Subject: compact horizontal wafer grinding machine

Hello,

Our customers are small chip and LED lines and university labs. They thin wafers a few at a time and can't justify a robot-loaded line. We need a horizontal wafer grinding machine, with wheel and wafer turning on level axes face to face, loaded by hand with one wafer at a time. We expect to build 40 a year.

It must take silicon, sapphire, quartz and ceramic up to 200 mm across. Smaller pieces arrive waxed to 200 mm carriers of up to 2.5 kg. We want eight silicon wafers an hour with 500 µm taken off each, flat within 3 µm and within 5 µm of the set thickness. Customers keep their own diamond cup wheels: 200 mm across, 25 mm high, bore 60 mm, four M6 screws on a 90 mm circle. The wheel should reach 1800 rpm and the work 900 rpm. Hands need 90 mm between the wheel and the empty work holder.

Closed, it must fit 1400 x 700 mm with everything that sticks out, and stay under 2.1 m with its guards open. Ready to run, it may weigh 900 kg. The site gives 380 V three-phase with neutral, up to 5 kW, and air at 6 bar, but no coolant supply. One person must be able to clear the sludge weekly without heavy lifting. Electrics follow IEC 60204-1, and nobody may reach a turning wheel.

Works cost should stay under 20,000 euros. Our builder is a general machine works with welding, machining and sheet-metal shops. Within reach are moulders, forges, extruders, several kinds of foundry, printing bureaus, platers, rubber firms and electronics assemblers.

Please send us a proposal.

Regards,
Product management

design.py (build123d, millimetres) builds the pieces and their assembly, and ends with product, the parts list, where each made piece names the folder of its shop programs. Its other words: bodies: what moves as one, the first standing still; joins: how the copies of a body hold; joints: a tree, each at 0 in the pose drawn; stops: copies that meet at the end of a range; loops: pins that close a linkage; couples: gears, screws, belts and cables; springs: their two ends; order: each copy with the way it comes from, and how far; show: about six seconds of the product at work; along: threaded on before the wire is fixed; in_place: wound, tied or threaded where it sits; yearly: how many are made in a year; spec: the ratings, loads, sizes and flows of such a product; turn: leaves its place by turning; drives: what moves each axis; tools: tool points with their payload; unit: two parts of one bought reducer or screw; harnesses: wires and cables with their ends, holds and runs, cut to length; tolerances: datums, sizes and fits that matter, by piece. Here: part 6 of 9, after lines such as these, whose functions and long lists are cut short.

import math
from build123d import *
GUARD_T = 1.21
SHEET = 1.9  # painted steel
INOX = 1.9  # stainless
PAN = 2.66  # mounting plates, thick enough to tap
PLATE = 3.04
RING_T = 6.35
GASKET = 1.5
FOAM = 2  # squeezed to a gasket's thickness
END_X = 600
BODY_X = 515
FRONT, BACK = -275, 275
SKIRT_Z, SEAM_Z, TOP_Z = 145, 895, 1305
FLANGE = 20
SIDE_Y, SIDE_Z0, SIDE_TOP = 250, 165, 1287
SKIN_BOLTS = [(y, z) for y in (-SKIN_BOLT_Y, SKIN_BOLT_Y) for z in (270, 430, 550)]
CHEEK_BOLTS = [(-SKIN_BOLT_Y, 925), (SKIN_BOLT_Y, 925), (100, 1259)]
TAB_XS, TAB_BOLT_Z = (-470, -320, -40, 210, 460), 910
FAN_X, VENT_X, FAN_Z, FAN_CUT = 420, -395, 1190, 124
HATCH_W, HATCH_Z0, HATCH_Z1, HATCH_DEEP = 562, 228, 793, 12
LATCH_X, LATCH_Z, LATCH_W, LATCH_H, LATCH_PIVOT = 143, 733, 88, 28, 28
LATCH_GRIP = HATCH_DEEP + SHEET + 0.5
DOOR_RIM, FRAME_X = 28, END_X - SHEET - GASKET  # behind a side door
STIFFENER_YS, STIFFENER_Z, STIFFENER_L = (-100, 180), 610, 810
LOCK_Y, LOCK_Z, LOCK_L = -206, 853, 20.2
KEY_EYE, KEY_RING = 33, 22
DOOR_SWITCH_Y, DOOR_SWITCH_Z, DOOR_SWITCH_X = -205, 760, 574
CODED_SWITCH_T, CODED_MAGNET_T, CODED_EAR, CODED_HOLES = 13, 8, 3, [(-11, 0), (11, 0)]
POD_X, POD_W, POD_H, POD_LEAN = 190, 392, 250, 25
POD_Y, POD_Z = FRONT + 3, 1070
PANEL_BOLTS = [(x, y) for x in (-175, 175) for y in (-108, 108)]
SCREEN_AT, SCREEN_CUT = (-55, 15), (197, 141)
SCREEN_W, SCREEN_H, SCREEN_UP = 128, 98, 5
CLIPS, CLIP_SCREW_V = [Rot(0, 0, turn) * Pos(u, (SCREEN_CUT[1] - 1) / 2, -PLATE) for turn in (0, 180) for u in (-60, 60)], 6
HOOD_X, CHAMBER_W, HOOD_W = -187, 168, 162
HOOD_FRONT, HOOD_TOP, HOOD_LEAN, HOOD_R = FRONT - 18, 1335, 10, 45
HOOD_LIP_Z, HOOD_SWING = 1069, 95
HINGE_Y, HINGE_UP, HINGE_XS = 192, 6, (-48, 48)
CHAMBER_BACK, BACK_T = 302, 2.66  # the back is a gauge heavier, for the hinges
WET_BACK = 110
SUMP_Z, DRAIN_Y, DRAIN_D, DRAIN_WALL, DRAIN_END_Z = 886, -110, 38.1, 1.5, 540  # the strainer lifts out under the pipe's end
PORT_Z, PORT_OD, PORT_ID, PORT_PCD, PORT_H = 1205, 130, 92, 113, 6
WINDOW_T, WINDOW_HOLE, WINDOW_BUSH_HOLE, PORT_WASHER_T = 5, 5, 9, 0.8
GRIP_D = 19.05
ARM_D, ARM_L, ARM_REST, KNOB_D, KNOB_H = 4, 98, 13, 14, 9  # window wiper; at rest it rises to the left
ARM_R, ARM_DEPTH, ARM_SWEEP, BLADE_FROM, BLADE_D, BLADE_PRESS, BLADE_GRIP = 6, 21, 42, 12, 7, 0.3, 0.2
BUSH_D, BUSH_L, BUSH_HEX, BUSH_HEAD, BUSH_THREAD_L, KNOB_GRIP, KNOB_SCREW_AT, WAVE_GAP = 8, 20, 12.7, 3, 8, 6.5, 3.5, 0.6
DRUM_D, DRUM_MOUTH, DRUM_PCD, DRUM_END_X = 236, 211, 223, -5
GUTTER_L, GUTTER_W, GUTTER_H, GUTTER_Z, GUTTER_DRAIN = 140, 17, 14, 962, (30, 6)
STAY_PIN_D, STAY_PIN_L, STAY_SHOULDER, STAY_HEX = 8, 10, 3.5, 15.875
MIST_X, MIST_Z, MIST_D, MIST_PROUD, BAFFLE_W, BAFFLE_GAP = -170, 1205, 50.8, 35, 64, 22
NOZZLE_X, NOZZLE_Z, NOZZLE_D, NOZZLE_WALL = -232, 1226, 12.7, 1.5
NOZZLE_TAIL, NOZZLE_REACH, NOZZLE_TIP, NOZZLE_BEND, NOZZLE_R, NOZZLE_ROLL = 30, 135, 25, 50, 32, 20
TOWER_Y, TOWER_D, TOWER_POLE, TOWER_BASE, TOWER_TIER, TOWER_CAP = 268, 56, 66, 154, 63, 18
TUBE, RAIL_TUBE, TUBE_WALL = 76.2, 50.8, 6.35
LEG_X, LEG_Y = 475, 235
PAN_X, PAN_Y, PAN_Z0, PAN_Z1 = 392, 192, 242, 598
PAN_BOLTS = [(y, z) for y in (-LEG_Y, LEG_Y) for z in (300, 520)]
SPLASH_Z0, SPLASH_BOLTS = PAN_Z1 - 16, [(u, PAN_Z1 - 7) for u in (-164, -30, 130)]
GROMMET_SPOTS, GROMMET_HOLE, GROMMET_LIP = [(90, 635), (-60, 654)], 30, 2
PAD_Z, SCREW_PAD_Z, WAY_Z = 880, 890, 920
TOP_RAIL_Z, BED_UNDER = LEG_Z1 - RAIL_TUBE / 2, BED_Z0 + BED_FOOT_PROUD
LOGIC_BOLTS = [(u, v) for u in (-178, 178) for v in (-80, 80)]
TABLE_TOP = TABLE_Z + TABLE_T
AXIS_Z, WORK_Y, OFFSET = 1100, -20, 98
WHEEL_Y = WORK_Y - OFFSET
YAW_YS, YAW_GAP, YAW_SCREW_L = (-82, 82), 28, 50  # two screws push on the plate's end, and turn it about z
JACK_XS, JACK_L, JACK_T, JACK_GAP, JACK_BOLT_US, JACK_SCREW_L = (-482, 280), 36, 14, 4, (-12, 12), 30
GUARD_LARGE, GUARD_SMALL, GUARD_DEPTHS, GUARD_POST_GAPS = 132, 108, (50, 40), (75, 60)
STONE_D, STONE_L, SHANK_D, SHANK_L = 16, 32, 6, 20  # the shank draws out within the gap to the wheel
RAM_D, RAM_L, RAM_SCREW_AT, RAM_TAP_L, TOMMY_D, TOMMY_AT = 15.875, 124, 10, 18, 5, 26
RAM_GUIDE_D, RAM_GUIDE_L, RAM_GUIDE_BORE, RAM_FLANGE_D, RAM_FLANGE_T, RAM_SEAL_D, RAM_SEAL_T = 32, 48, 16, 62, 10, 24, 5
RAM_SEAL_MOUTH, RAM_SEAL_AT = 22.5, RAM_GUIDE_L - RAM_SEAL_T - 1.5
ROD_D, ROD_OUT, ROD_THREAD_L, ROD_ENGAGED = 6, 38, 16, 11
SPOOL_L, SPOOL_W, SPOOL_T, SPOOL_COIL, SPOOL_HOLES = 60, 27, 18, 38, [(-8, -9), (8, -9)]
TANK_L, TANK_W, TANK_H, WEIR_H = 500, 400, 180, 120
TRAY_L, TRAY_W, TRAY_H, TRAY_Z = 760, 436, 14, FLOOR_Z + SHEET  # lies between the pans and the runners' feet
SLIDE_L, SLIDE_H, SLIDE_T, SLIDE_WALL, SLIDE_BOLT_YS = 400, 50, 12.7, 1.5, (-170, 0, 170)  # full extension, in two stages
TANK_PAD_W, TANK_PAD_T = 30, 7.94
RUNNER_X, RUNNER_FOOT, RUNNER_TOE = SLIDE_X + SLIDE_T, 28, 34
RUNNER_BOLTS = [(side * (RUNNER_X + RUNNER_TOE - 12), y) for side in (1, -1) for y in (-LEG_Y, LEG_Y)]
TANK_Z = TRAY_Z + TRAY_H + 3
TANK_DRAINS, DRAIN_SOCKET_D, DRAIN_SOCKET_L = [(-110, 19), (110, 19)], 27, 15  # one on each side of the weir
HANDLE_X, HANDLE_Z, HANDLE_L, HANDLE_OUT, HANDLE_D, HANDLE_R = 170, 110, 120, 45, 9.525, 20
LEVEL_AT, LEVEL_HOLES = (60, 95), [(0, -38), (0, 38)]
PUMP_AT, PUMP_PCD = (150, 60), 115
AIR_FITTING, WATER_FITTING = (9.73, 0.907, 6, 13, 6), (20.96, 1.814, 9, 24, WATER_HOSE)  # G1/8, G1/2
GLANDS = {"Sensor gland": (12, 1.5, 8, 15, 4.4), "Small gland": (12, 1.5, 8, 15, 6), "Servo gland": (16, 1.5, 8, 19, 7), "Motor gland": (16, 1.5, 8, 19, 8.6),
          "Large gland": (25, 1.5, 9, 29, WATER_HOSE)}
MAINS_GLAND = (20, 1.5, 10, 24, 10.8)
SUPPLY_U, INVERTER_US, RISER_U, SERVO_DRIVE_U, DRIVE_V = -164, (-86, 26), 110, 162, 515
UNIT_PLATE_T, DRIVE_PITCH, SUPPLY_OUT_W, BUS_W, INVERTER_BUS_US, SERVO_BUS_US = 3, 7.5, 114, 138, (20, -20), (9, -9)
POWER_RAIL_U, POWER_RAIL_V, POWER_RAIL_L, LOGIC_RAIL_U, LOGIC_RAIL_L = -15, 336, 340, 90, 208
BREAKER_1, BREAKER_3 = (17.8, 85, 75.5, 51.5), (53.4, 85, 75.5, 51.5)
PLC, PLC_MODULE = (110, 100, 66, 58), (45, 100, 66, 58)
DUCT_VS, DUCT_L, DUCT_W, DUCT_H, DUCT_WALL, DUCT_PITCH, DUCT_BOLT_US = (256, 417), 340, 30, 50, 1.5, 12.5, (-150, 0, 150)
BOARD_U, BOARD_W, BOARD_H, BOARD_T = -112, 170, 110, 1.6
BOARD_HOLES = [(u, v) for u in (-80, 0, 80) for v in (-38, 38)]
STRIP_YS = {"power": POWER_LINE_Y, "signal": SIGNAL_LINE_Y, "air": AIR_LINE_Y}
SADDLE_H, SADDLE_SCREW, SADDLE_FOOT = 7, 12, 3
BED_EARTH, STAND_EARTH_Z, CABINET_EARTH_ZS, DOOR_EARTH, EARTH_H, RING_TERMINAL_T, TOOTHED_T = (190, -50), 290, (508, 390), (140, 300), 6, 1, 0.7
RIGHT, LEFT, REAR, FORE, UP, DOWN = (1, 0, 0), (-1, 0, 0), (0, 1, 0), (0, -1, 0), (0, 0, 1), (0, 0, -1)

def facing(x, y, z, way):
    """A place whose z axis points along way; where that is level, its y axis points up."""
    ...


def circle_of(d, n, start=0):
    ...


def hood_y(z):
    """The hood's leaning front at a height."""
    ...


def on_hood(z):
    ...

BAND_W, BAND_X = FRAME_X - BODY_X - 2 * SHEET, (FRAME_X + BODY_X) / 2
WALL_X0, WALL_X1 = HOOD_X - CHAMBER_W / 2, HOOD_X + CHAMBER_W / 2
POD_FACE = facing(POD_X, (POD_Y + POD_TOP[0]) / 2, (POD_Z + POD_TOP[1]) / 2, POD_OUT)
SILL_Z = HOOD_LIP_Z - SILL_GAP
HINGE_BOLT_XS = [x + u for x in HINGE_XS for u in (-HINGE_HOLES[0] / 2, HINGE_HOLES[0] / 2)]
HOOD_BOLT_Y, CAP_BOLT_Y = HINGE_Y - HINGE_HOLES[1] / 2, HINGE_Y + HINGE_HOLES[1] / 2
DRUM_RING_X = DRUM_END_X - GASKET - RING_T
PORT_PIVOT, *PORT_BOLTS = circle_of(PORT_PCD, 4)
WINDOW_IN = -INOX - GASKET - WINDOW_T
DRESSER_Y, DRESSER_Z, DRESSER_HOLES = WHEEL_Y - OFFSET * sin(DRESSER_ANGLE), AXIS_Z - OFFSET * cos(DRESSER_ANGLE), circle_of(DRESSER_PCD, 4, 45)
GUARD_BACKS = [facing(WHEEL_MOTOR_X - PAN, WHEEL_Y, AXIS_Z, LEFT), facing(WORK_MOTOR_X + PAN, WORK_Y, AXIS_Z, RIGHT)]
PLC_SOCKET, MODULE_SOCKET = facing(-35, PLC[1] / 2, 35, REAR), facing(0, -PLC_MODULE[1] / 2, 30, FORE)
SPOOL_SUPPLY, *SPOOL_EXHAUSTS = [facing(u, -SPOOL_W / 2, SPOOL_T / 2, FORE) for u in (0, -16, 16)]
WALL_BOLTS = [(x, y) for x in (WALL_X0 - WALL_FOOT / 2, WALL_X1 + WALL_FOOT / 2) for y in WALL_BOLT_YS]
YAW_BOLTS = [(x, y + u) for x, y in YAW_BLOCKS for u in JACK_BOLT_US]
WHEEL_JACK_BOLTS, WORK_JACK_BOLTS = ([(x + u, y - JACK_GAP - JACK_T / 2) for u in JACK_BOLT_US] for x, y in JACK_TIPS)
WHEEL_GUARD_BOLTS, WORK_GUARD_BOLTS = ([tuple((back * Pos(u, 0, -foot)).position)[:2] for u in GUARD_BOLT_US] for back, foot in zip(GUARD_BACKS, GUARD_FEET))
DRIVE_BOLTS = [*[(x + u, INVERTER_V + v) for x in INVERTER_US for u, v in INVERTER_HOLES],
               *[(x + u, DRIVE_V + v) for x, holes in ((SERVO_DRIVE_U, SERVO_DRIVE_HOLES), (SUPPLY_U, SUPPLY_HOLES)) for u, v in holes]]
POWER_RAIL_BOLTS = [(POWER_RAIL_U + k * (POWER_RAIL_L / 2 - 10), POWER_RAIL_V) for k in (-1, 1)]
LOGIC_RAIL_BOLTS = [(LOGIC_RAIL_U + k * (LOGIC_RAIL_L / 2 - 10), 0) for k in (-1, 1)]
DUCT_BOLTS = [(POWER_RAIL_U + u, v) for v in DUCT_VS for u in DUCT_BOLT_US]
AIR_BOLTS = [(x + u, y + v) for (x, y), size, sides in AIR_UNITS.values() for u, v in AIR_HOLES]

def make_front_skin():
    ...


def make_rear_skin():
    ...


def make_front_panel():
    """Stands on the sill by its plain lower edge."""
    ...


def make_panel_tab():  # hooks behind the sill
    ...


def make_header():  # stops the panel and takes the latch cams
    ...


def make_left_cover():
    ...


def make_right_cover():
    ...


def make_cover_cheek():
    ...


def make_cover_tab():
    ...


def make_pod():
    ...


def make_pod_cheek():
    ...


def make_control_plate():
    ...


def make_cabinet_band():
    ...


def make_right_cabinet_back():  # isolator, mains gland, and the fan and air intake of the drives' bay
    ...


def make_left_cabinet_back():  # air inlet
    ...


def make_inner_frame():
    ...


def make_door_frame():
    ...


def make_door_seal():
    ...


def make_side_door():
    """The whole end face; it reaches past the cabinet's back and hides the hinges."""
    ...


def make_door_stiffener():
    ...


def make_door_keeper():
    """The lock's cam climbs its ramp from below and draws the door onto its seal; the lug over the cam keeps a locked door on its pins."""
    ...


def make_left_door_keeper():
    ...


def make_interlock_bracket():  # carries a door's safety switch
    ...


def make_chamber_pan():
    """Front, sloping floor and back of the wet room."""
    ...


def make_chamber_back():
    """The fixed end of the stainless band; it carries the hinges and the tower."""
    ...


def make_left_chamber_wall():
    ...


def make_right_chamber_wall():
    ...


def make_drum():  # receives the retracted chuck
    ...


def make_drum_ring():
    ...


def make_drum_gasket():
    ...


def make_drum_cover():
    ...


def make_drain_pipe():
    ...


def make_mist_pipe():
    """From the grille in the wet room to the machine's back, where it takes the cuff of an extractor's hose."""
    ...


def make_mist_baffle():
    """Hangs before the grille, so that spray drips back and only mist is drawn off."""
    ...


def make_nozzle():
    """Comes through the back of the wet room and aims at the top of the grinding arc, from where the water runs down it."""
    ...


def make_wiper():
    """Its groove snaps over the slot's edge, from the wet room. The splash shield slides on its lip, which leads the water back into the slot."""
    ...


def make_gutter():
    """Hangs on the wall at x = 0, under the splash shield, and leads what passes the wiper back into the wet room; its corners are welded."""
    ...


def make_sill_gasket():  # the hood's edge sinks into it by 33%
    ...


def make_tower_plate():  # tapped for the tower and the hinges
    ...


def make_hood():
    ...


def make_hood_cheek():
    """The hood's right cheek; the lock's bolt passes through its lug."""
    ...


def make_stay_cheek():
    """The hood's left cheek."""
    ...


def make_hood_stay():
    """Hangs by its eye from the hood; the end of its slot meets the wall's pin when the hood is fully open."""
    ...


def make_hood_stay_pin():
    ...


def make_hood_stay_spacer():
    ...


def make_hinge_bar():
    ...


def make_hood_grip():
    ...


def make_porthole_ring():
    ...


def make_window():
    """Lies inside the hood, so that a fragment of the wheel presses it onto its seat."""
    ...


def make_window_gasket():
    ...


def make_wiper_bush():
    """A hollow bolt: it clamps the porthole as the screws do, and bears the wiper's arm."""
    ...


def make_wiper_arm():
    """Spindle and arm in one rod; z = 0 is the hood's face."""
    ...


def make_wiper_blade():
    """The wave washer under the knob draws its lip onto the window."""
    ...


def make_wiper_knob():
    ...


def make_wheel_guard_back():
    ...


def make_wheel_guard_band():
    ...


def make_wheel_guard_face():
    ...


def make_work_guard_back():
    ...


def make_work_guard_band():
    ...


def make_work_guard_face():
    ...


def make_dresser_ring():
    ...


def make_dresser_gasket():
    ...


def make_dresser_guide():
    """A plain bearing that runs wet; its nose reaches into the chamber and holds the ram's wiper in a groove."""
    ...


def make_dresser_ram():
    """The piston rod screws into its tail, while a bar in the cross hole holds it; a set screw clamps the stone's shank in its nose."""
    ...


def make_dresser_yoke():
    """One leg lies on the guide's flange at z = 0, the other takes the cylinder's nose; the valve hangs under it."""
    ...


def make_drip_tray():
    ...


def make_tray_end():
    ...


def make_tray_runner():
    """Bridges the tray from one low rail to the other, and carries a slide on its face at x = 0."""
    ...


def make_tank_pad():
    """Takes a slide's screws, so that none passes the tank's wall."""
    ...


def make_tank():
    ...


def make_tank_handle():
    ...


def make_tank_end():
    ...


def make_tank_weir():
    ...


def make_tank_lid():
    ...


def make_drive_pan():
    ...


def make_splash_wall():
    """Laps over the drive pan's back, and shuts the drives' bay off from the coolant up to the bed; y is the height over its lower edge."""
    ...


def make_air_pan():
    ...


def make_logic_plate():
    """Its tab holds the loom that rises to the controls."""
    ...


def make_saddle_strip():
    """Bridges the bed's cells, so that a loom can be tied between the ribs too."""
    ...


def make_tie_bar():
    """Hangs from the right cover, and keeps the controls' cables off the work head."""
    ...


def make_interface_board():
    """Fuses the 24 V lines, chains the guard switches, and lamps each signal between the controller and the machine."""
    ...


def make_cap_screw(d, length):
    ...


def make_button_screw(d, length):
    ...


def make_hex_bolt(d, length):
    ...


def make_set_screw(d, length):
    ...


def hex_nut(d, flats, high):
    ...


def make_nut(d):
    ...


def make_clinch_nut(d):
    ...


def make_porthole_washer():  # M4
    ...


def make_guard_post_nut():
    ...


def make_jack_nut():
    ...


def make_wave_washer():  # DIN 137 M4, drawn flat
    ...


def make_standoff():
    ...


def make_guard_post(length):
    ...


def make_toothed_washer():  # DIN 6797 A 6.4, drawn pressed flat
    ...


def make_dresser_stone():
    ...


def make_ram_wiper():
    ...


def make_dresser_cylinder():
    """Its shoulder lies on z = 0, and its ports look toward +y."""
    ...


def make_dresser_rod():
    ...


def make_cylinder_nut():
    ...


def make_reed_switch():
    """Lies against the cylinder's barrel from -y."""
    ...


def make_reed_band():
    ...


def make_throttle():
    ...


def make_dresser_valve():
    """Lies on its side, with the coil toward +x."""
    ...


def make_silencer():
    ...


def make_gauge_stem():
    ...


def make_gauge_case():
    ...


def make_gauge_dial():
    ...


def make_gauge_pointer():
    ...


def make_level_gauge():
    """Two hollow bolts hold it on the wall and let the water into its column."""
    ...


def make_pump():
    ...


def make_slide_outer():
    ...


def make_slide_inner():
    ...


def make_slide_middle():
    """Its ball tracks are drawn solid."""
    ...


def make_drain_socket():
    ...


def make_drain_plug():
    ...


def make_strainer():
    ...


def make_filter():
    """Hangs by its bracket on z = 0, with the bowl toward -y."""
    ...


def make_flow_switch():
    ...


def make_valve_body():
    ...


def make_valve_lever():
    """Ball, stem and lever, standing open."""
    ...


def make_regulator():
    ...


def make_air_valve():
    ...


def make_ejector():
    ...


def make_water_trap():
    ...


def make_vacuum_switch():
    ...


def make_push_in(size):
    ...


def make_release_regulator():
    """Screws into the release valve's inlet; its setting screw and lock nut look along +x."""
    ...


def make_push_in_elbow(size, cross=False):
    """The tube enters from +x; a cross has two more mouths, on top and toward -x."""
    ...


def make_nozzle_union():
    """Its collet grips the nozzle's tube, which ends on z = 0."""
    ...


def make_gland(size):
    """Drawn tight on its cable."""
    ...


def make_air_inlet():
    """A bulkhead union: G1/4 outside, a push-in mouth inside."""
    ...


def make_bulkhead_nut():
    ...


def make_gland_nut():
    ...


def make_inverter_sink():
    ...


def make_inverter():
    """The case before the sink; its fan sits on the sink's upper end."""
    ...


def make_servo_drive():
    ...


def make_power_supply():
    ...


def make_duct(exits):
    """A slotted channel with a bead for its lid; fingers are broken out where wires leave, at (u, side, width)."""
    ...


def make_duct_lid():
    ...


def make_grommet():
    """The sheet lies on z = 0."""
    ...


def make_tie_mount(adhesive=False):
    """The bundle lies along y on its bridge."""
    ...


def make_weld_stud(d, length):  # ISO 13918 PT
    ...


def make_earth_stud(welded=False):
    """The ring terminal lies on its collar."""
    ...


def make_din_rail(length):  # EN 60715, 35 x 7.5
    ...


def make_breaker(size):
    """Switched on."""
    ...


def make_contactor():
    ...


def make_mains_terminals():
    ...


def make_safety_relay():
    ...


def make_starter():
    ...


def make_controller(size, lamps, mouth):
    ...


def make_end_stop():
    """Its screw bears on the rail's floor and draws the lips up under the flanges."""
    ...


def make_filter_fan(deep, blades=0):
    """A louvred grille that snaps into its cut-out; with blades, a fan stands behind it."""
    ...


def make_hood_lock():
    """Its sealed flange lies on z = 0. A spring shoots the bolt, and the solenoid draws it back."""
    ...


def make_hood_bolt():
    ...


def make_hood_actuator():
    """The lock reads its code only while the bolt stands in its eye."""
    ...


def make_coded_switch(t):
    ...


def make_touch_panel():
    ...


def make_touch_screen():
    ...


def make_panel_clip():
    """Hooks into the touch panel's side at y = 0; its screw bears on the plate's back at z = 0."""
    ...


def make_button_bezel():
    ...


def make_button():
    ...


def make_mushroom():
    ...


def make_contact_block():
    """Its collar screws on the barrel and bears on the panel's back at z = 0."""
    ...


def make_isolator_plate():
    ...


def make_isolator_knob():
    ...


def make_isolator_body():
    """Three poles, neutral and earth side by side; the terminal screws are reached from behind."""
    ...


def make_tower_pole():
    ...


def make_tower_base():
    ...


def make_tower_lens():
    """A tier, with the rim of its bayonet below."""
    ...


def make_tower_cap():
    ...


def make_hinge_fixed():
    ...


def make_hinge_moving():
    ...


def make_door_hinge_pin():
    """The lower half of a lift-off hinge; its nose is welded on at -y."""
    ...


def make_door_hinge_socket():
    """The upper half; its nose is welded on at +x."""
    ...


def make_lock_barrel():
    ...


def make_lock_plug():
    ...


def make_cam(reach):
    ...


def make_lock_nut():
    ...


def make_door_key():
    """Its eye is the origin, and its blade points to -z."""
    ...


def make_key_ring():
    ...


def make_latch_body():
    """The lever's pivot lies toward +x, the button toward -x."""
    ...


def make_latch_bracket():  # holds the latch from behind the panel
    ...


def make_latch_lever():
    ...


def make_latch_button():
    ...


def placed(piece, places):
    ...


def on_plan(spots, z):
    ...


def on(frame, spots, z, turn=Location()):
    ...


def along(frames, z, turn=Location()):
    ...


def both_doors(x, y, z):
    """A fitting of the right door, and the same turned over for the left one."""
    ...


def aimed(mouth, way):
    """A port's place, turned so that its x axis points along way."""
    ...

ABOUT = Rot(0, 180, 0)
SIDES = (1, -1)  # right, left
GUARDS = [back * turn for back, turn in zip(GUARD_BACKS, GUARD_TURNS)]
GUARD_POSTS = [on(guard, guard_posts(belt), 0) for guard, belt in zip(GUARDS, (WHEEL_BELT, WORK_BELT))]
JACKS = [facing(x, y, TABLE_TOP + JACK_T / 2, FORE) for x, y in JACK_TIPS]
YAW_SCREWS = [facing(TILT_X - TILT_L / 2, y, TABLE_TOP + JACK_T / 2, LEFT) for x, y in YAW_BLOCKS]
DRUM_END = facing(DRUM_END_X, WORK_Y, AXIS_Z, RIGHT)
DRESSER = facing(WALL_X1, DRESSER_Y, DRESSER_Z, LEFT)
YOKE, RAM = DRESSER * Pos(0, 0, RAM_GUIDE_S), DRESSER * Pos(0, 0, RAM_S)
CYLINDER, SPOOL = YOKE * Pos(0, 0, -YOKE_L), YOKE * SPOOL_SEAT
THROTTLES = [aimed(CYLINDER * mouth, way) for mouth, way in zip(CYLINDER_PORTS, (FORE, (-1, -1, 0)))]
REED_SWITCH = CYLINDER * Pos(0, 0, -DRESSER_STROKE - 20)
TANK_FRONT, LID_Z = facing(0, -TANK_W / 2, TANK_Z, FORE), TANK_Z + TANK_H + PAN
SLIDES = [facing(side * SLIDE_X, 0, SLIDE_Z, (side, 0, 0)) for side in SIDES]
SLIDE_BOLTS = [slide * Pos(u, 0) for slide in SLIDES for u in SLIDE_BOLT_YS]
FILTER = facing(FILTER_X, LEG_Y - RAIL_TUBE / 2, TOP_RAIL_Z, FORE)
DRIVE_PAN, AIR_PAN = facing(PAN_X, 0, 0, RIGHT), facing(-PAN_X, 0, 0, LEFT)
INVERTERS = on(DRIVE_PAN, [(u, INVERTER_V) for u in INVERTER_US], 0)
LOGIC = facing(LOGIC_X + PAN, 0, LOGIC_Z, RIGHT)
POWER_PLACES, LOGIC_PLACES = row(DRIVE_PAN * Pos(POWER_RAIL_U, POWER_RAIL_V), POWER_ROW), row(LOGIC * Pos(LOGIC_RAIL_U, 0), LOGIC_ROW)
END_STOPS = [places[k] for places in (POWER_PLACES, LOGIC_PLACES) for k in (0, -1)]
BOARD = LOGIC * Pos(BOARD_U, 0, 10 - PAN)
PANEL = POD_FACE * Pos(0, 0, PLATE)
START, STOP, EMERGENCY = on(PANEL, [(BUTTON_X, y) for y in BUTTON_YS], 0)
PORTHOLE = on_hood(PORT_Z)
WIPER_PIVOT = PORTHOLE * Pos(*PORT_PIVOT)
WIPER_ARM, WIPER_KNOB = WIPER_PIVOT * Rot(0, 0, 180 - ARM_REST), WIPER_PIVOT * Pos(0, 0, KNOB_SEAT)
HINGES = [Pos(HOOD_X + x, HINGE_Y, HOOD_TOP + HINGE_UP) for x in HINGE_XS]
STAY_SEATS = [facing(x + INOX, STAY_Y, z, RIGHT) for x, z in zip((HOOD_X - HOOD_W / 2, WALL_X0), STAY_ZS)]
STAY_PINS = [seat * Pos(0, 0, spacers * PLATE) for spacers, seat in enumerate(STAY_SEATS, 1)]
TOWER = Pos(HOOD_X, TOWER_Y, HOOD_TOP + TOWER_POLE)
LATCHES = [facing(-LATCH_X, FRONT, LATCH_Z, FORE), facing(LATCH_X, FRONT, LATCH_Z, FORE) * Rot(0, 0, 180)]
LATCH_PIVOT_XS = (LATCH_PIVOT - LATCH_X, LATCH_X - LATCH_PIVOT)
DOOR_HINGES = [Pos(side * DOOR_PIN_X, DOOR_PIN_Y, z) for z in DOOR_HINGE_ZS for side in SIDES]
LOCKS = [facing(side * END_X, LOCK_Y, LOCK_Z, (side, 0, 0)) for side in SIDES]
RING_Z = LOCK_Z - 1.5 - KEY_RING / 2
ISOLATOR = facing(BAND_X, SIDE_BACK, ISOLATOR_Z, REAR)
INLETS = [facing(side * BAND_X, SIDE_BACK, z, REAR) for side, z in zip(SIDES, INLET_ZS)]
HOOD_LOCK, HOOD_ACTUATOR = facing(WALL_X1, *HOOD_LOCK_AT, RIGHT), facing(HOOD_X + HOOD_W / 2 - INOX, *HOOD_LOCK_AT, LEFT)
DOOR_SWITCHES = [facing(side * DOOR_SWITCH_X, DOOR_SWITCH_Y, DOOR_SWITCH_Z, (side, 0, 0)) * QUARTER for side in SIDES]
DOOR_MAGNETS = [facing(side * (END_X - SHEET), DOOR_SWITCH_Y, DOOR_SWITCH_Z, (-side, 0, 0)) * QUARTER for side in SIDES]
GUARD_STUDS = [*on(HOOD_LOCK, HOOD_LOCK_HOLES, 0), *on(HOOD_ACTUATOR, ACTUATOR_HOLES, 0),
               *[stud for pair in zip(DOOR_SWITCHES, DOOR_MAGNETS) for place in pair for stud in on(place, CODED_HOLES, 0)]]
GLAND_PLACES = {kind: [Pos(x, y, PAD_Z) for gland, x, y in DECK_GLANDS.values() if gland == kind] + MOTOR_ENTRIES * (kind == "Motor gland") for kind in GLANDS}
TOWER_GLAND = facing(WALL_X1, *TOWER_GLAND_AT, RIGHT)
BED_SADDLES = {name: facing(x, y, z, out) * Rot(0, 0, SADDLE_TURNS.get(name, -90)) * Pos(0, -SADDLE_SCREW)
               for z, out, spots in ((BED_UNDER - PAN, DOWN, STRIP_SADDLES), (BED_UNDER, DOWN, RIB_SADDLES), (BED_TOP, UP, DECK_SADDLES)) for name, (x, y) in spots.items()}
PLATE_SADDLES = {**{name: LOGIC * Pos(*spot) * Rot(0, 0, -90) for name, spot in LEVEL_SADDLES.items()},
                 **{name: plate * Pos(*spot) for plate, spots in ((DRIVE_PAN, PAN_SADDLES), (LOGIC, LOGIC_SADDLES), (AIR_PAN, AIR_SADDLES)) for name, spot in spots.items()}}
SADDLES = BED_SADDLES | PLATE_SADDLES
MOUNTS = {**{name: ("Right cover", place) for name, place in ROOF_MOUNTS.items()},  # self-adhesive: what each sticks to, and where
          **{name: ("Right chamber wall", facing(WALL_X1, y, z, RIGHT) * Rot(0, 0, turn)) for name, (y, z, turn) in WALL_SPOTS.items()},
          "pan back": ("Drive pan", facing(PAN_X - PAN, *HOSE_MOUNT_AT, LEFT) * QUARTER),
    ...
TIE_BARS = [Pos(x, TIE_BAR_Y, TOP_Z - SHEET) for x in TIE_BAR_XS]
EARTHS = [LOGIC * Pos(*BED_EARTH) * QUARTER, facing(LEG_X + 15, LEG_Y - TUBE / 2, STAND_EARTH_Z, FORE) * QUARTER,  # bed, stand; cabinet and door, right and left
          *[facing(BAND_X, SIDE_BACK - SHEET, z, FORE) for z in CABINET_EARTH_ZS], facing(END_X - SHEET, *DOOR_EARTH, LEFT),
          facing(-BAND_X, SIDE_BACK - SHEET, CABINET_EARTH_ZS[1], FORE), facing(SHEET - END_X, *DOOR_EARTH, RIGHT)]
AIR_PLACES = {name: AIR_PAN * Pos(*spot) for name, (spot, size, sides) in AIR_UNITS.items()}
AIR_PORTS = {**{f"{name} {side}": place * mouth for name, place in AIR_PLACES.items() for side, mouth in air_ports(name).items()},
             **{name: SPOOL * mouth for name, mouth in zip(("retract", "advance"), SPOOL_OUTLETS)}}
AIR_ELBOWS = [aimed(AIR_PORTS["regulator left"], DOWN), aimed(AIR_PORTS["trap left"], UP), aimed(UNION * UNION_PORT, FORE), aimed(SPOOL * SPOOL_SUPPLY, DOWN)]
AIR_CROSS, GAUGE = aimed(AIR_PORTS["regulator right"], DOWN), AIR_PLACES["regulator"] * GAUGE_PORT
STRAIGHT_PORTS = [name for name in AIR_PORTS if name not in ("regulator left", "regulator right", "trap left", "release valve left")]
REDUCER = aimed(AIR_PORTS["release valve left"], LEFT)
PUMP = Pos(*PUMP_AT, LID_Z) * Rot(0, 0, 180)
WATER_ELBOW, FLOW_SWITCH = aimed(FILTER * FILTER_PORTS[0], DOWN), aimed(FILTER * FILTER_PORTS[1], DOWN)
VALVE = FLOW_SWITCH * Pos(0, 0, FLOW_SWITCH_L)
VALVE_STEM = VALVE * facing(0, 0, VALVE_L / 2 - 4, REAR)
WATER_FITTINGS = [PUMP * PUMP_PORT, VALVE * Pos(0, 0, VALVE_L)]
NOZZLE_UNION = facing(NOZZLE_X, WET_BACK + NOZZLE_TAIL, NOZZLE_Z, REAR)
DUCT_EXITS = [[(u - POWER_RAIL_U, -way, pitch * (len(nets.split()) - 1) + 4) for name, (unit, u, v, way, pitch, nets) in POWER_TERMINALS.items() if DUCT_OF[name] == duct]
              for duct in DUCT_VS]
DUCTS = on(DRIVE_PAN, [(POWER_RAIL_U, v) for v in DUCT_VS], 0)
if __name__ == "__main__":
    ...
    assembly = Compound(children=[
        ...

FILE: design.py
        *placed(make_cap_screw(5, 25), on_plan(WHEEL_JACK_BOLTS + WORK_JACK_BOLTS + YAW_BOLTS, TABLE_TOP + JACK_T)),  # Jack block screw
        *placed(make_hex_bolt(6, JACK_SCREW_L), along(JACKS, JACK_SCREW_L)),  # Jack screw
        *placed(make_hex_bolt(6, YAW_SCREW_L), along(YAW_SCREWS, YAW_SCREW_L)),  # Yaw screw
        *placed(make_jack_nut(), along(JACKS, JACK_GAP + JACK_T) + along(YAW_SCREWS, YAW_GAP + JACK_T)),  # Jack nut
        GUARD_BACKS[0] * make_wheel_guard_back(),  # Wheel guard back-1
        GUARD_BACKS[1] * make_work_guard_back(),  # Work guard back-1
        *placed(make_cap_screw(5, 12), on_plan(WHEEL_GUARD_BOLTS + WORK_GUARD_BOLTS, TABLE_TOP + PAN)),  # Guard foot screw
        *placed(make_guard_post(GUARD_DEPTHS[0]), GUARD_POSTS[0]),  # Wheel guard post
        *placed(make_guard_post(GUARD_DEPTHS[1]), GUARD_POSTS[1]),  # Work guard post
        *placed(make_guard_post_nut(), [post * Pos(0, 0, -PAN) * ABOUT for posts in GUARD_POSTS for post in posts]),  # Guard post nut
        GUARDS[0] * make_wheel_guard_band(),  # Wheel guard band-1
        GUARDS[1] * make_work_guard_band(),  # Work guard band-1
        GUARDS[0] * Pos(0, 0, GUARD_DEPTHS[0]) * make_wheel_guard_face(),  # Wheel guard face-1
        GUARDS[1] * Pos(0, 0, GUARD_DEPTHS[1]) * make_work_guard_face(),  # Work guard face-1
        *placed(make_button_screw(5, 8), [place for posts, deep in zip(GUARD_POSTS, GUARD_DEPTHS) for place in along(posts, deep + GUARD_T)]),  # Guard screw

        Pos(HOOD_X, 0, PAD_Z) * make_chamber_pan(),  # Chamber pan-1
        Pos(HOOD_X, 0, HOOD_TOP) * make_chamber_back(),  # Chamber back-1
        Pos(WALL_X0, 0, PAD_Z) * make_left_chamber_wall(),  # Left chamber wall-1
        Pos(WALL_X1, 0, PAD_Z) * make_right_chamber_wall(),  # Right chamber wall-1
        *placed(make_button_screw(6, 12), on_plan(WALL_BOLTS, PAD_Z + INOX)),  # Chamber screw
        Pos(HOOD_X, TOWER_Y, HOOD_TOP - BACK_T) * make_tower_plate(),  # Tower plate-1
        Pos(HOOD_X, DRAIN_Y, DRAIN_END_Z) * make_drain_pipe(),  # Drain pipe-1
        Pos(NOZZLE_X, WET_BACK, NOZZLE_Z) * Rot(0, -NOZZLE_ROLL, 0) * make_nozzle(),  # Nozzle-1
        facing(MIST_X, WET_BACK, MIST_Z, REAR) * make_mist_pipe(),  # Mist pipe-1
        Pos(MIST_X, WET_BACK - INOX, MIST_Z) * make_mist_baffle(),  # Mist baffle-1
        facing(WALL_X1, WORK_Y, AXIS_Z, RIGHT) * make_drum(),  # Drum-1
        facing(DRUM_RING_X, WORK_Y, AXIS_Z, RIGHT) * make_drum_ring(),  # Drum ring-1
        DRUM_END * Pos(0, 0, -GASKET) * make_drum_gasket(),  # Drum gasket-1
        DRUM_END * make_drum_cover(),  # Drum cover-1
        *placed(make_button_screw(4, 10), on(DRUM_END, circle_of(DRUM_PCD, 6), PLATE)),  # Drum screw
        facing(WALL_X0, WHEEL_Y, AXIS_Z, LEFT) * make_wiper(),  # Wiper-1
        Pos(WALL_X0, WHEEL_Y, GUTTER_Z) * make_gutter(),  # Gutter-1
        Pos(HOOD_X, hood_y(SILL_Z) + FLANGE / 2, SILL_Z) * make_sill_gasket(),  # Sill gasket-1
        HOOD_LOCK * make_hood_lock(),  # Hood lock-1
        HOOD_LOCK * make_hood_bolt(),  # Hood lock plunger-1
        *placed(make_weld_stud(4, 8), GUARD_STUDS[:4]),  # Hood switch stud

        DRESSER * Pos(0, 0, -RING_T) * make_dresser_ring(),  # Dresser ring-1
        YOKE * Pos(0, 0, RAM_FLANGE_T) * make_dresser_gasket(),  # Dresser gasket-1
        YOKE * make_dresser_guide(),  # Dresser guide-1
        YOKE * Pos(0, 0, RAM_SEAL_AT) * make_ram_wiper(),  # Ram wiper-1
        YOKE * make_dresser_yoke(),  # Dresser yoke-1
        *placed(make_cap_screw(5, 20), on(YOKE, DRESSER_HOLES, -PLATE, ABOUT)),  # Dresser screw
        RAM * make_dresser_ram(),  # Dresser ram-1
        RAM * Pos(0, 0, RAM_L) * make_dresser_stone(),  # Dresser stone-1
        RAM * facing(0, SHANK_D / 2 + 5, RAM_L - RAM_SCREW_AT, REAR) * make_set_screw(5, 5),  # Stone screw-1
        RAM * ABOUT * make_nut(ROD_D),  # Rod nut-1
        CYLINDER * make_dresser_cylinder(),  # Dresser cylinder-1
        CYLINDER * make_dresser_rod(),  # Dresser rod-1
        CYLINDER * Pos(0, 0, PLATE) * make_cylinder_nut(),  # Cylinder nut-1
        REED_SWITCH * make_reed_switch(),  # Reed switch-1
        REED_SWITCH * make_reed_band(),  # Reed band-1
        *placed(make_throttle(), THROTTLES),  # Throttle
        SPOOL * make_dresser_valve(),  # Dresser valve-1
        *placed(make_cap_screw(3, 25), on(SPOOL, SPOOL_HOLES, SPOOL_T)),  # Dresser valve screw
        *placed(make_silencer(), [SPOOL * mouth for mouth in SPOOL_EXHAUSTS]),  # Silencer

        Pos(HOOD_X, HINGE_Y, HOOD_TOP) * make_hood(),  # Hood-1
        Pos(HOOD_X + (HOOD_W - INOX) / 2, HINGE_Y, HOOD_TOP) * make_hood_cheek(),  # Hood cheek-1
        Pos(HOOD_X - (HOOD_W - INOX) / 2, HINGE_Y, HOOD_TOP) * make_stay_cheek(),  # Stay cheek-1
        Pos(HOOD_X, HOOD_BOLT_Y, HOOD_TOP - INOX) * make_hinge_bar(),  # Hinge bar-1
        on_hood(HOOD_LIP_Z + 2) * facing(0, 0, GRIP_D / 2, RIGHT) * make_hood_grip(),  # Hood grip-1
        PORTHOLE * Pos(0, 0, -INOX - GASKET) * make_window_gasket(),  # Window gasket-1
        PORTHOLE * Pos(0, 0, WINDOW_IN) * make_window(),  # Window-1
        PORTHOLE * make_porthole_ring(),  # Porthole ring-1
        *placed(make_button_screw(4, 20), on(PORTHOLE, PORT_BOLTS, PORT_H)),  # Porthole screw
        *placed(make_porthole_washer(), on(PORTHOLE, PORT_BOLTS, WINDOW_IN, ABOUT)),  # Porthole washer
        *placed(make_nut(4), on(PORTHOLE, PORT_BOLTS, WINDOW_IN - PORT_WASHER_T, ABOUT)),  # Porthole nut
        WIPER_PIVOT * Pos(0, 0, PORT_H) * make_wiper_bush(),  # Wiper bush-1
        WIPER_PIVOT * Pos(0, 0, WINDOW_IN) * ABOUT * hex_nut(BUSH_D, 13, 4),  # Wiper nut-1
        WIPER_ARM * make_wiper_arm(),  # Wiper arm-1
        WIPER_ARM * Pos(BLADE_FROM, 0, -ARM_DEPTH) * make_wiper_blade(),  # Wiper blade-1
        WIPER_KNOB * Pos(0, 0, -WAVE_GAP) * make_wave_washer(),  # Wave washer-1
        WIPER_KNOB * make_wiper_knob(),  # Wiper knob-1
        WIPER_KNOB * facing(0, -ARM_D / 2 - 4, KNOB_SCREW_AT, FORE) * make_set_screw(3, 4),  # Knob screw-1
        HOOD_ACTUATOR * make_hood_actuator(),  # Hood lock eye-1
        *placed(make_hinge_fixed(), HINGES),  # Hood hinge fixed
        *placed(make_hinge_moving(), HINGES),  # Hood hinge moving
        *placed(make_button_screw(5, 12), [Pos(HOOD_X + x, y, HOOD_TOP + 3) for y in (HOOD_BOLT_Y, CAP_BOLT_Y) for x in HINGE_BOLT_XS]),  # Hinge screw
        aimed(STAY_PINS[0] * Pos(0, 0, STAY_SHOULDER / 2), DOWN) * make_hood_stay(),  # Hood stay-1
        *placed(make_hood_stay_pin(), STAY_PINS),  # Hood stay pin
        *placed(make_hood_stay_spacer(), [*STAY_SEATS, STAY_SEATS[1] * Pos(0, 0, PLATE)]),  # Hood stay spacer
        *placed(make_button_screw(5, 16), along(STAY_SEATS, -INOX, ABOUT)),  # Hood stay screw
        Pos(HOOD_X, TOWER_Y, HOOD_TOP) * make_tower_pole(),  # Tower pole-1
        TOWER * make_tower_base(),  # Tower base-1
        TOWER * Pos(0, 0, TOWER_BASE) * make_tower_lens(),  # Green lamp-1
        TOWER * Pos(0, 0, TOWER_BASE + TOWER_TIER) * make_tower_lens(),  # Red lamp-1
        TOWER * Pos(0, 0, TOWER_BASE + 2 * TOWER_TIER) * make_tower_cap(),  # Tower cap-1

        Pos(0, 0, TRAY_Z) * make_drip_tray(),  # Drip tray-1
        *placed(make_tray_end(), [Pos(side * (TRAY_L - INOX) / 2, 0, TRAY_Z) for side in SIDES]),  # Tray end
        *placed(make_tray_runner(), [Pos(side * RUNNER_X, 0, TRAY_Z) * Rot(0, 0, 180 * (side < 0)) for side in SIDES]),  # Tray runner
        *placed(make_cap_screw(6, 12), on_plan(RUNNER_BOLTS, TRAY_Z + PLATE)),  # Runner screw
        *placed(make_slide_outer(), SLIDES),  # Tank slide outer
        *placed(make_slide_middle(), SLIDES),  # Tank slide middle
        *placed(make_slide_inner(), SLIDES),  # Tank slide inner
        *placed(make_button_screw(5, 8), along(SLIDE_BOLTS, SLIDE_WALL) + along(SLIDE_BOLTS, SLIDE_T - SLIDE_WALL, ABOUT)),  # Tank slide screw
        *placed(make_tank_pad(), along(SLIDES, -TANK_PAD_T)),  # Tank pad
        *placed(make_drain_socket(), on(TANK_FRONT, TANK_DRAINS, 0)),  # Drain socket
        *placed(make_drain_plug(), on(TANK_FRONT, TANK_DRAINS, DRAIN_SOCKET_L)),  # Drain plug
        Pos(0, 0, TANK_Z) * make_tank(),  # Tank-1
        *placed(make_tank_end(), [Pos(side * (TANK_L - INOX) / 2, 0, TANK_Z) for side in SIDES]),  # Tank end
        Pos(0, 0, TANK_Z) * make_tank_weir(),  # Tank weir-1
        *placed(make_tank_handle(), on(TANK_FRONT, [(side * HANDLE_X, HANDLE_Z) for side in SIDES], 0)),  # Tank handle
        TANK_FRONT * Pos(*LEVEL_AT) * make_level_gauge(),  # Level gauge-1
        *placed(make_nut(10), on(TANK_FRONT * Pos(*LEVEL_AT), LEVEL_HOLES, -INOX, ABOUT)),  # Level gauge nut
        Pos(0, 0, TANK_Z + TANK_H) * make_tank_lid(),  # Tank lid-1
        Pos(HOOD_X, DRAIN_Y, LID_Z) * make_strainer(),  # Strainer-1
        PUMP * make_pump(),  # Coolant pump-1
        *placed(make_cap_screw(6, 20), on(Pos(*PUMP_AT), circle_of(PUMP_PCD, 4, 45), LID_Z + 10)),  # Pump screw
        *placed(make_nut(6), on(Pos(*PUMP_AT), circle_of(PUMP_PCD, 4, 45), LID_Z - PAN, ABOUT)),  # Pump nut
        FILTER * make_filter(),  # Coolant filter-1
        *placed(make_hex_bolt(6, 12), on(FILTER, [(-55, 0), (55, 0)], 3)),  # Filter screw
        WATER_ELBOW * make_push_in_elbow(WATER_FITTING),  # Water elbow-1
        FLOW_SWITCH * make_flow_switch(),  # Flow switch-1
        VALVE * make_valve_body(),  # Coolant valve-1
        VALVE_STEM * make_valve_lever(),  # Valve lever-1
        *placed(make_push_in(WATER_FITTING), WATER_FITTINGS),  # Water fitting
        NOZZLE_UNION * make_nozzle_union(),  # Nozzle union-1

        DRIVE_PAN * Pos(0, PAN_Z0) * make_drive_pan(),  # Drive pan-1
        DRIVE_PAN * Pos(0, SPLASH_Z0) * make_splash_wall(),  # Splash wall-1
        *placed(make_button_screw(4, 6), on(DRIVE_PAN, SPLASH_BOLTS, -PAN - SHEET, ABOUT)),  # Splash wall screw
        *placed(make_grommet(), on(DRIVE_PAN, GROMMET_SPOTS, -PAN - SHEET)),  # Grommet
        AIR_PAN * Pos(0, PAN_Z0) * make_air_pan(),  # Air pan-1
        *placed(make_cap_screw(6, 12), [facing(side * (LEG_X - TUBE / 2 - PAN), y, z, (-side, 0, 0)) for side in SIDES for y, z in PAN_BOLTS]),  # Pan screw
        INVERTERS[0] * make_inverter_sink(),  # Wheel inverter sink-1
        INVERTERS[0] * make_inverter(),  # Wheel inverter-1
        INVERTERS[1] * make_inverter_sink(),  # Work inverter sink-1
        INVERTERS[1] * make_inverter(),  # Work inverter-1
        DRIVE_PAN * Pos(SERVO_DRIVE_U, DRIVE_V) * make_servo_drive(),  # Servo drive-1
        *placed(make_button_screw(4, 8), on(DRIVE_PAN, DRIVE_BOLTS, UNIT_PLATE_T)),  # Drive screw
        DRIVE_PAN * Pos(POWER_RAIL_U, POWER_RAIL_V) * make_din_rail(POWER_RAIL_L),  # Power rail-1
        DRIVE_PAN * Pos(SUPPLY_U, DRIVE_V) * make_power_supply(),  # Power supply-1
        POWER_PLACES[1] * make_safety_relay(),  # Safety relay-1
        POWER_PLACES[2] * make_contactor(),  # Contactor-1
        *placed(make_starter(), POWER_PLACES[3:5]),  # Motor starter
        POWER_PLACES[5] * make_mains_terminals(),  # Mains terminals-1
        POWER_PLACES[6] * make_breaker(BREAKER_1),  # Control breaker-1
        POWER_PLACES[7] * make_breaker(BREAKER_3),  # Main breaker-1
        DUCTS[0] * make_duct(DUCT_EXITS[0]),  # Lower duct-1
        DUCTS[1] * make_duct([*DUCT_EXITS[1], (RISER_U - POWER_RAIL_U, 1, 20)]),  # Upper duct-1
        *placed(make_duct_lid(), along(DUCTS, DUCT_H)),  # Duct lid
        *placed(make_button_screw(4, 6), on(DRIVE_PAN, DUCT_BOLTS, DUCT_WALL)),  # Duct screw
        *placed(make_saddle_strip(), [Pos(0, y, BED_UNDER - PAN) for y in STRIP_YS.values()]),  # Saddle strip
        *placed(make_tie_mount(), SADDLES.values()),  # Tie saddle
        *placed(make_button_screw(4, 12), [saddle * Pos(0, SADDLE_SCREW, SADDLE_FOOT) for saddle in BED_SADDLES.values()]),  # Saddle screw
        *placed(make_button_screw(4, 8), [saddle * Pos(0, SADDLE_SCREW, SADDLE_FOOT) for saddle in PLATE_SADDLES.values()]),  # Short saddle screw
        *placed(make_tie_mount(adhesive=True), [place for host, place in MOUNTS.values()]),  # Tie mount
        *placed(make_tie_bar(), TIE_BARS),  # Tie bar
        *placed(make_gland(GLANDS["Sensor gland"]), [*GLAND_PLACES["Sensor gland"], TOWER_GLAND]),  # Sensor gland
        TOWER_GLAND * Pos(0, 0, -INOX) * ABOUT * make_gland_nut(),  # Gland nut-1
        *placed(make_gland(GLANDS["Small gland"]), GLAND_PLACES["Small gland"]),  # Small gland
        *placed(make_gland(GLANDS["Servo gland"]), GLAND_PLACES["Servo gland"]),  # Servo gland
        *placed(make_gland(GLANDS["Motor gland"]), GLAND_PLACES["Motor gland"]),  # Motor gland
        *placed(make_gland(GLANDS["Large gland"]), GLAND_PLACES["Large gland"]),  # Large gland
        EARTHS[0] * make_earth_stud(),  # Bed earth stud-1
        *placed(make_earth_stud(welded=True), EARTHS[1:]),  # Earth stud
        *placed(make_toothed_washer(), along(EARTHS[1:] + EARTHS[:1], EARTH_H + RING_TERMINAL_T)),  # Earth washer
        *placed(make_nut(6), along(EARTHS[1:] + EARTHS[:1], EARTH_H + RING_TERMINAL_T + TOOTHED_T)),  # Earth nut
        LOGIC * make_logic_plate(),  # Logic plate-1
        *placed(make_cap_screw(6, 16), on(LOGIC, LOGIC_BOLTS, 0)),  # Logic plate screw
        LOGIC * Pos(LOGIC_RAIL_U, 0) * make_din_rail(LOGIC_RAIL_L),  # Logic rail-1
        *placed(make_button_screw(4, 6), on(DRIVE_PAN, POWER_RAIL_BOLTS, 1) + on(LOGIC, LOGIC_RAIL_BOLTS, 1)),  # Mounting rail screw
        LOGIC_PLACES[1] * make_controller(PLC, 24, PLC_SOCKET),  # PLC-1
        LOGIC_PLACES[2] * make_controller(PLC_MODULE, 4, MODULE_SOCKET),  # PLC module-1

        *placed(make_end_stop(), END_STOPS),  # End stop
        *placed(make_set_screw(4, 16), along(END_STOPS, 1 + 16)),  # End stop screw
        *placed(make_standoff(), on(BOARD, BOARD_HOLES, -10)),  # Standoff
        BOARD * make_interface_board(),  # Interface board-1
        *placed(make_cap_screw(3, 6), on(BOARD, BOARD_HOLES, BOARD_T)),  # Board screw
        AIR_PLACES["regulator"] * make_regulator(),  # Filter regulator-1
        GAUGE * make_gauge_stem(),  # Gauge stem-1
        GAUGE * make_gauge_case(),  # Gauge case-1
        GAUGE * make_gauge_dial(),  # Gauge dial-1
        GAUGE * make_gauge_pointer(),  # Gauge pointer-1
        *placed(make_air_valve(), [AIR_PLACES["vacuum valve"], AIR_PLACES["release valve"]]),  # Air valve
        AIR_PLACES["ejector"] * make_ejector(),  # Ejector-1
        AIR_PLACES["trap"] * make_water_trap(),  # Water trap-1
        AIR_PLACES["switch"] * make_vacuum_switch(),  # Vacuum switch-1
        *placed(make_push_in(AIR_FITTING), [AIR_PORTS[name] for name in STRAIGHT_PORTS]),  # Air fitting
        REDUCER * make_release_regulator(),  # Release regulator-1
        *placed(make_push_in_elbow(AIR_FITTING), AIR_ELBOWS),  # Air elbow
        AIR_CROSS * make_push_in_elbow(AIR_FITTING, cross=True),  # Air cross-1
        *placed(make_button_screw(4, 6), on(AIR_PAN, AIR_BOLTS, 2)),  # Air unit screw

        Pos(0, FRONT, SKIRT_Z) * make_front_skin(),  # Front skin-1
        Pos(0, BACK, SKIRT_Z) * Rot(0, 0, 180) * make_rear_skin(),  # Rear skin-1
        Pos(0, FRONT, HATCH_Z1) * make_header(),  # Header-1
        *placed(make_cover_tab(), [facing(x, BACK - SHEET, TAB_BOLT_Z, FORE) for x in TAB_XS]),  # Cover tab
        Pos(0, FRONT, HATCH_Z0) * make_front_panel(),  # Front panel-1
        *placed(make_panel_tab(), [facing(side * 180, FRONT + SHEET, HATCH_Z0, REAR) for side in SIDES]),  # Panel tab
        *placed(make_latch_body(), LATCHES),  # Latch body
        *placed(make_latch_bracket(), along(LATCHES, -SHEET)),  # Latch bracket
        *placed(make_latch_button(), [latch * Pos(-21, 0, 2) for latch in LATCHES]),  # Latch button
        *placed(make_latch_lever(), [latch * Pos(LATCH_PIVOT, 0) for latch in LATCHES]),  # Latch lever
        *placed(make_cam(52), [facing(x, FRONT + LATCH_GRIP, LATCH_Z, FORE) * Rot(0, 0, 90) for x in LATCH_PIVOT_XS]),  # Latch cam
        Pos(0, 0, SEAM_Z) * make_left_cover(),  # Left cover-1
        Pos(0, 0, SEAM_Z) * make_right_cover(),  # Right cover-1
        *placed(make_cover_cheek(), [Pos(side * (BODY_X - SHEET / 2), 0, SEAM_Z) for side in SIDES]),  # Cover cheek
        *placed(make_clinch_nut(5), [facing(side * (BODY_X - SHEET), y, z, (-side, 0, 0)) for side in SIDES for y, z in CHEEK_BOLTS]),  # Cheek nut
        *placed(make_button_screw(5, 8), [facing(x, BACK, TAB_BOLT_Z, REAR) for x in TAB_XS]),  # Cover screw
        facing(FAN_X, BACK, FAN_Z, REAR) * make_filter_fan(75, blades=7),  # Filter fan-1
        facing(VENT_X, BACK, FAN_Z, REAR) * make_filter_fan(14),  # Air filter-1
        Pos(POD_X, POD_Y, POD_Z) * make_pod(),  # Pod-1
        *placed(make_pod_cheek(), [Pos(POD_X + side * (POD_W - SHEET) / 2, POD_Y, POD_Z) for side in SIDES]),  # Pod cheek
        *placed(make_clinch_nut(4), on(POD_FACE, PANEL_BOLTS, -SHEET, ABOUT)),  # Pod nut
        POD_FACE * make_control_plate(),  # Control plate-1
        *placed(make_button_screw(4, 8), on(PANEL, PANEL_BOLTS, 0)),  # Control plate screw
        PANEL * Pos(*SCREEN_AT) * make_touch_panel(),  # Touch panel-1
        PANEL * Pos(*SCREEN_AT) * Pos(0, SCREEN_UP, 2) * make_touch_screen(),  # Touch screen-1
        *placed(make_panel_clip(), [PANEL * Pos(*SCREEN_AT) * clip for clip in CLIPS]),  # Panel clip
        *placed(make_set_screw(4, 25), [PANEL * Pos(*SCREEN_AT) * clip * Pos(0, CLIP_SCREW_V, -25) * ABOUT for clip in CLIPS]),  # Clip screw
        START * make_button_bezel(),  # Start bezel-1
        START * make_button(),  # Start button-1
        START * Pos(0, 0, -PLATE) * make_contact_block(),  # Start contacts-1
        STOP * make_button_bezel(),  # Stop bezel-1
        STOP * make_button(),  # Stop button-1
        STOP * Pos(0, 0, -PLATE) * make_contact_block(),  # Stop contacts-1
        EMERGENCY * make_button_bezel(),  # Emergency bezel-1
        EMERGENCY * make_mushroom(),  # Emergency button-1
        EMERGENCY * Pos(0, 0, -PLATE) * make_contact_block(),  # Emergency contacts-1

        *placed(make_inner_frame(), [Pos(side * (BODY_X + SHEET / 2), 0, SIDE_Z0) for side in SIDES]),  # Inner frame
        *placed(make_cabinet_band(), [Pos(side * BAND_X, 0, SIDE_Z0) for side in SIDES]),  # Cabinet band
        Pos(BAND_X, 0, SIDE_Z0) * make_right_cabinet_back(),  # Right cabinet back-1
        Pos(-BAND_X, 0, SIDE_Z0) * make_left_cabinet_back(),  # Left cabinet back-1
        *placed(make_door_frame(), [Pos(side * (FRAME_X - SHEET / 2), 0, SIDE_Z0) for side in SIDES]),  # Door frame
        *placed(make_door_seal(), [Pos(side * (FRAME_X + FOAM / 2), 0, SIDE_Z0) for side in SIDES]),  # Door seal
        *placed(make_button_screw(5, 10), [facing(side * (BODY_X + SHEET), y, z, (side, 0, 0)) for side in SIDES for y, z in SKIN_BOLTS + CHEEK_BOLTS]),  # Cabinet screw
        Pos(FRAME_X - SHEET, DOOR_RIM - 2 - SIDE_Y, LOCK_Z) * make_door_keeper(),  # Door keeper-1
        Pos(SHEET - FRAME_X, DOOR_RIM - 2 - SIDE_Y, LOCK_Z) * make_left_door_keeper(),  # Left door keeper-1
        *placed(make_interlock_bracket(), [Pos(side * DOOR_SWITCH_X, SHEET - SIDE_Y, DOOR_SWITCH_Z) * Rot(180, 180 * (side < 0), 0) for side in SIDES]),  # Interlock bracket
        *placed(make_coded_switch(CODED_SWITCH_T), DOOR_SWITCHES),  # Door switch
        *placed(make_coded_switch(CODED_MAGNET_T), DOOR_MAGNETS),  # Door magnet
        *placed(make_weld_stud(4, 8), GUARD_STUDS[4:]),  # Door switch stud
        *placed(make_nut(4), along(GUARD_STUDS, CODED_EAR)),  # Stud nut
        *placed(make_side_door(), [Pos(side * (END_X - SHEET / 2), 0, SIDE_Z0) for side in SIDES]),  # Side door
        *placed(make_door_stiffener(), [place for y in STIFFENER_YS for place in both_doors(END_X - SHEET, y, STIFFENER_Z)]),  # Door stiffener
        *placed(make_door_hinge_pin(), DOOR_HINGES),  # Door hinge pin
        *placed(make_door_hinge_socket(), [hinge * Rot(0, 0, 180 * (hinge.position.X < 0)) for hinge in DOOR_HINGES]),  # Door hinge socket
        *placed(make_lock_barrel(), LOCKS),  # Lock barrel
        *placed(make_lock_nut(), along(LOCKS, -SHEET - 3)),  # Lock nut
        *placed(make_lock_plug(), LOCKS),  # Lock plug
        *placed(make_cam(35), along(LOCKS, -LOCK_L, Rot(0, 0, -90))),  # Lock cam
        LOCKS[0] * Pos(0, 0, KEY_EYE) * make_door_key(),  # Door key-1
        facing(END_X + KEY_EYE, LOCK_Y, RING_Z, RIGHT) * make_key_ring(),  # Key ring-1
        Pos(END_X + KEY_EYE, LOCK_Y, 2 * RING_Z - LOCK_Z) * Rot(0, 0, 90) * make_door_key(),  # Spare key-1
        ISOLATOR * make_isolator_plate(),  # Isolator plate-1
        ISOLATOR * make_isolator_knob(),  # Isolator knob-1
        ISOLATOR * Pos(0, 0, -SHEET) * make_isolator_body(),  # Isolator body-1
        INLETS[0] * make_gland(MAINS_GLAND),  # Mains gland-1
        INLETS[1] * make_air_inlet(),  # Air inlet-1
        *placed(make_bulkhead_nut(), along(INLETS, -SHEET - 5)),  # Bulkhead nut
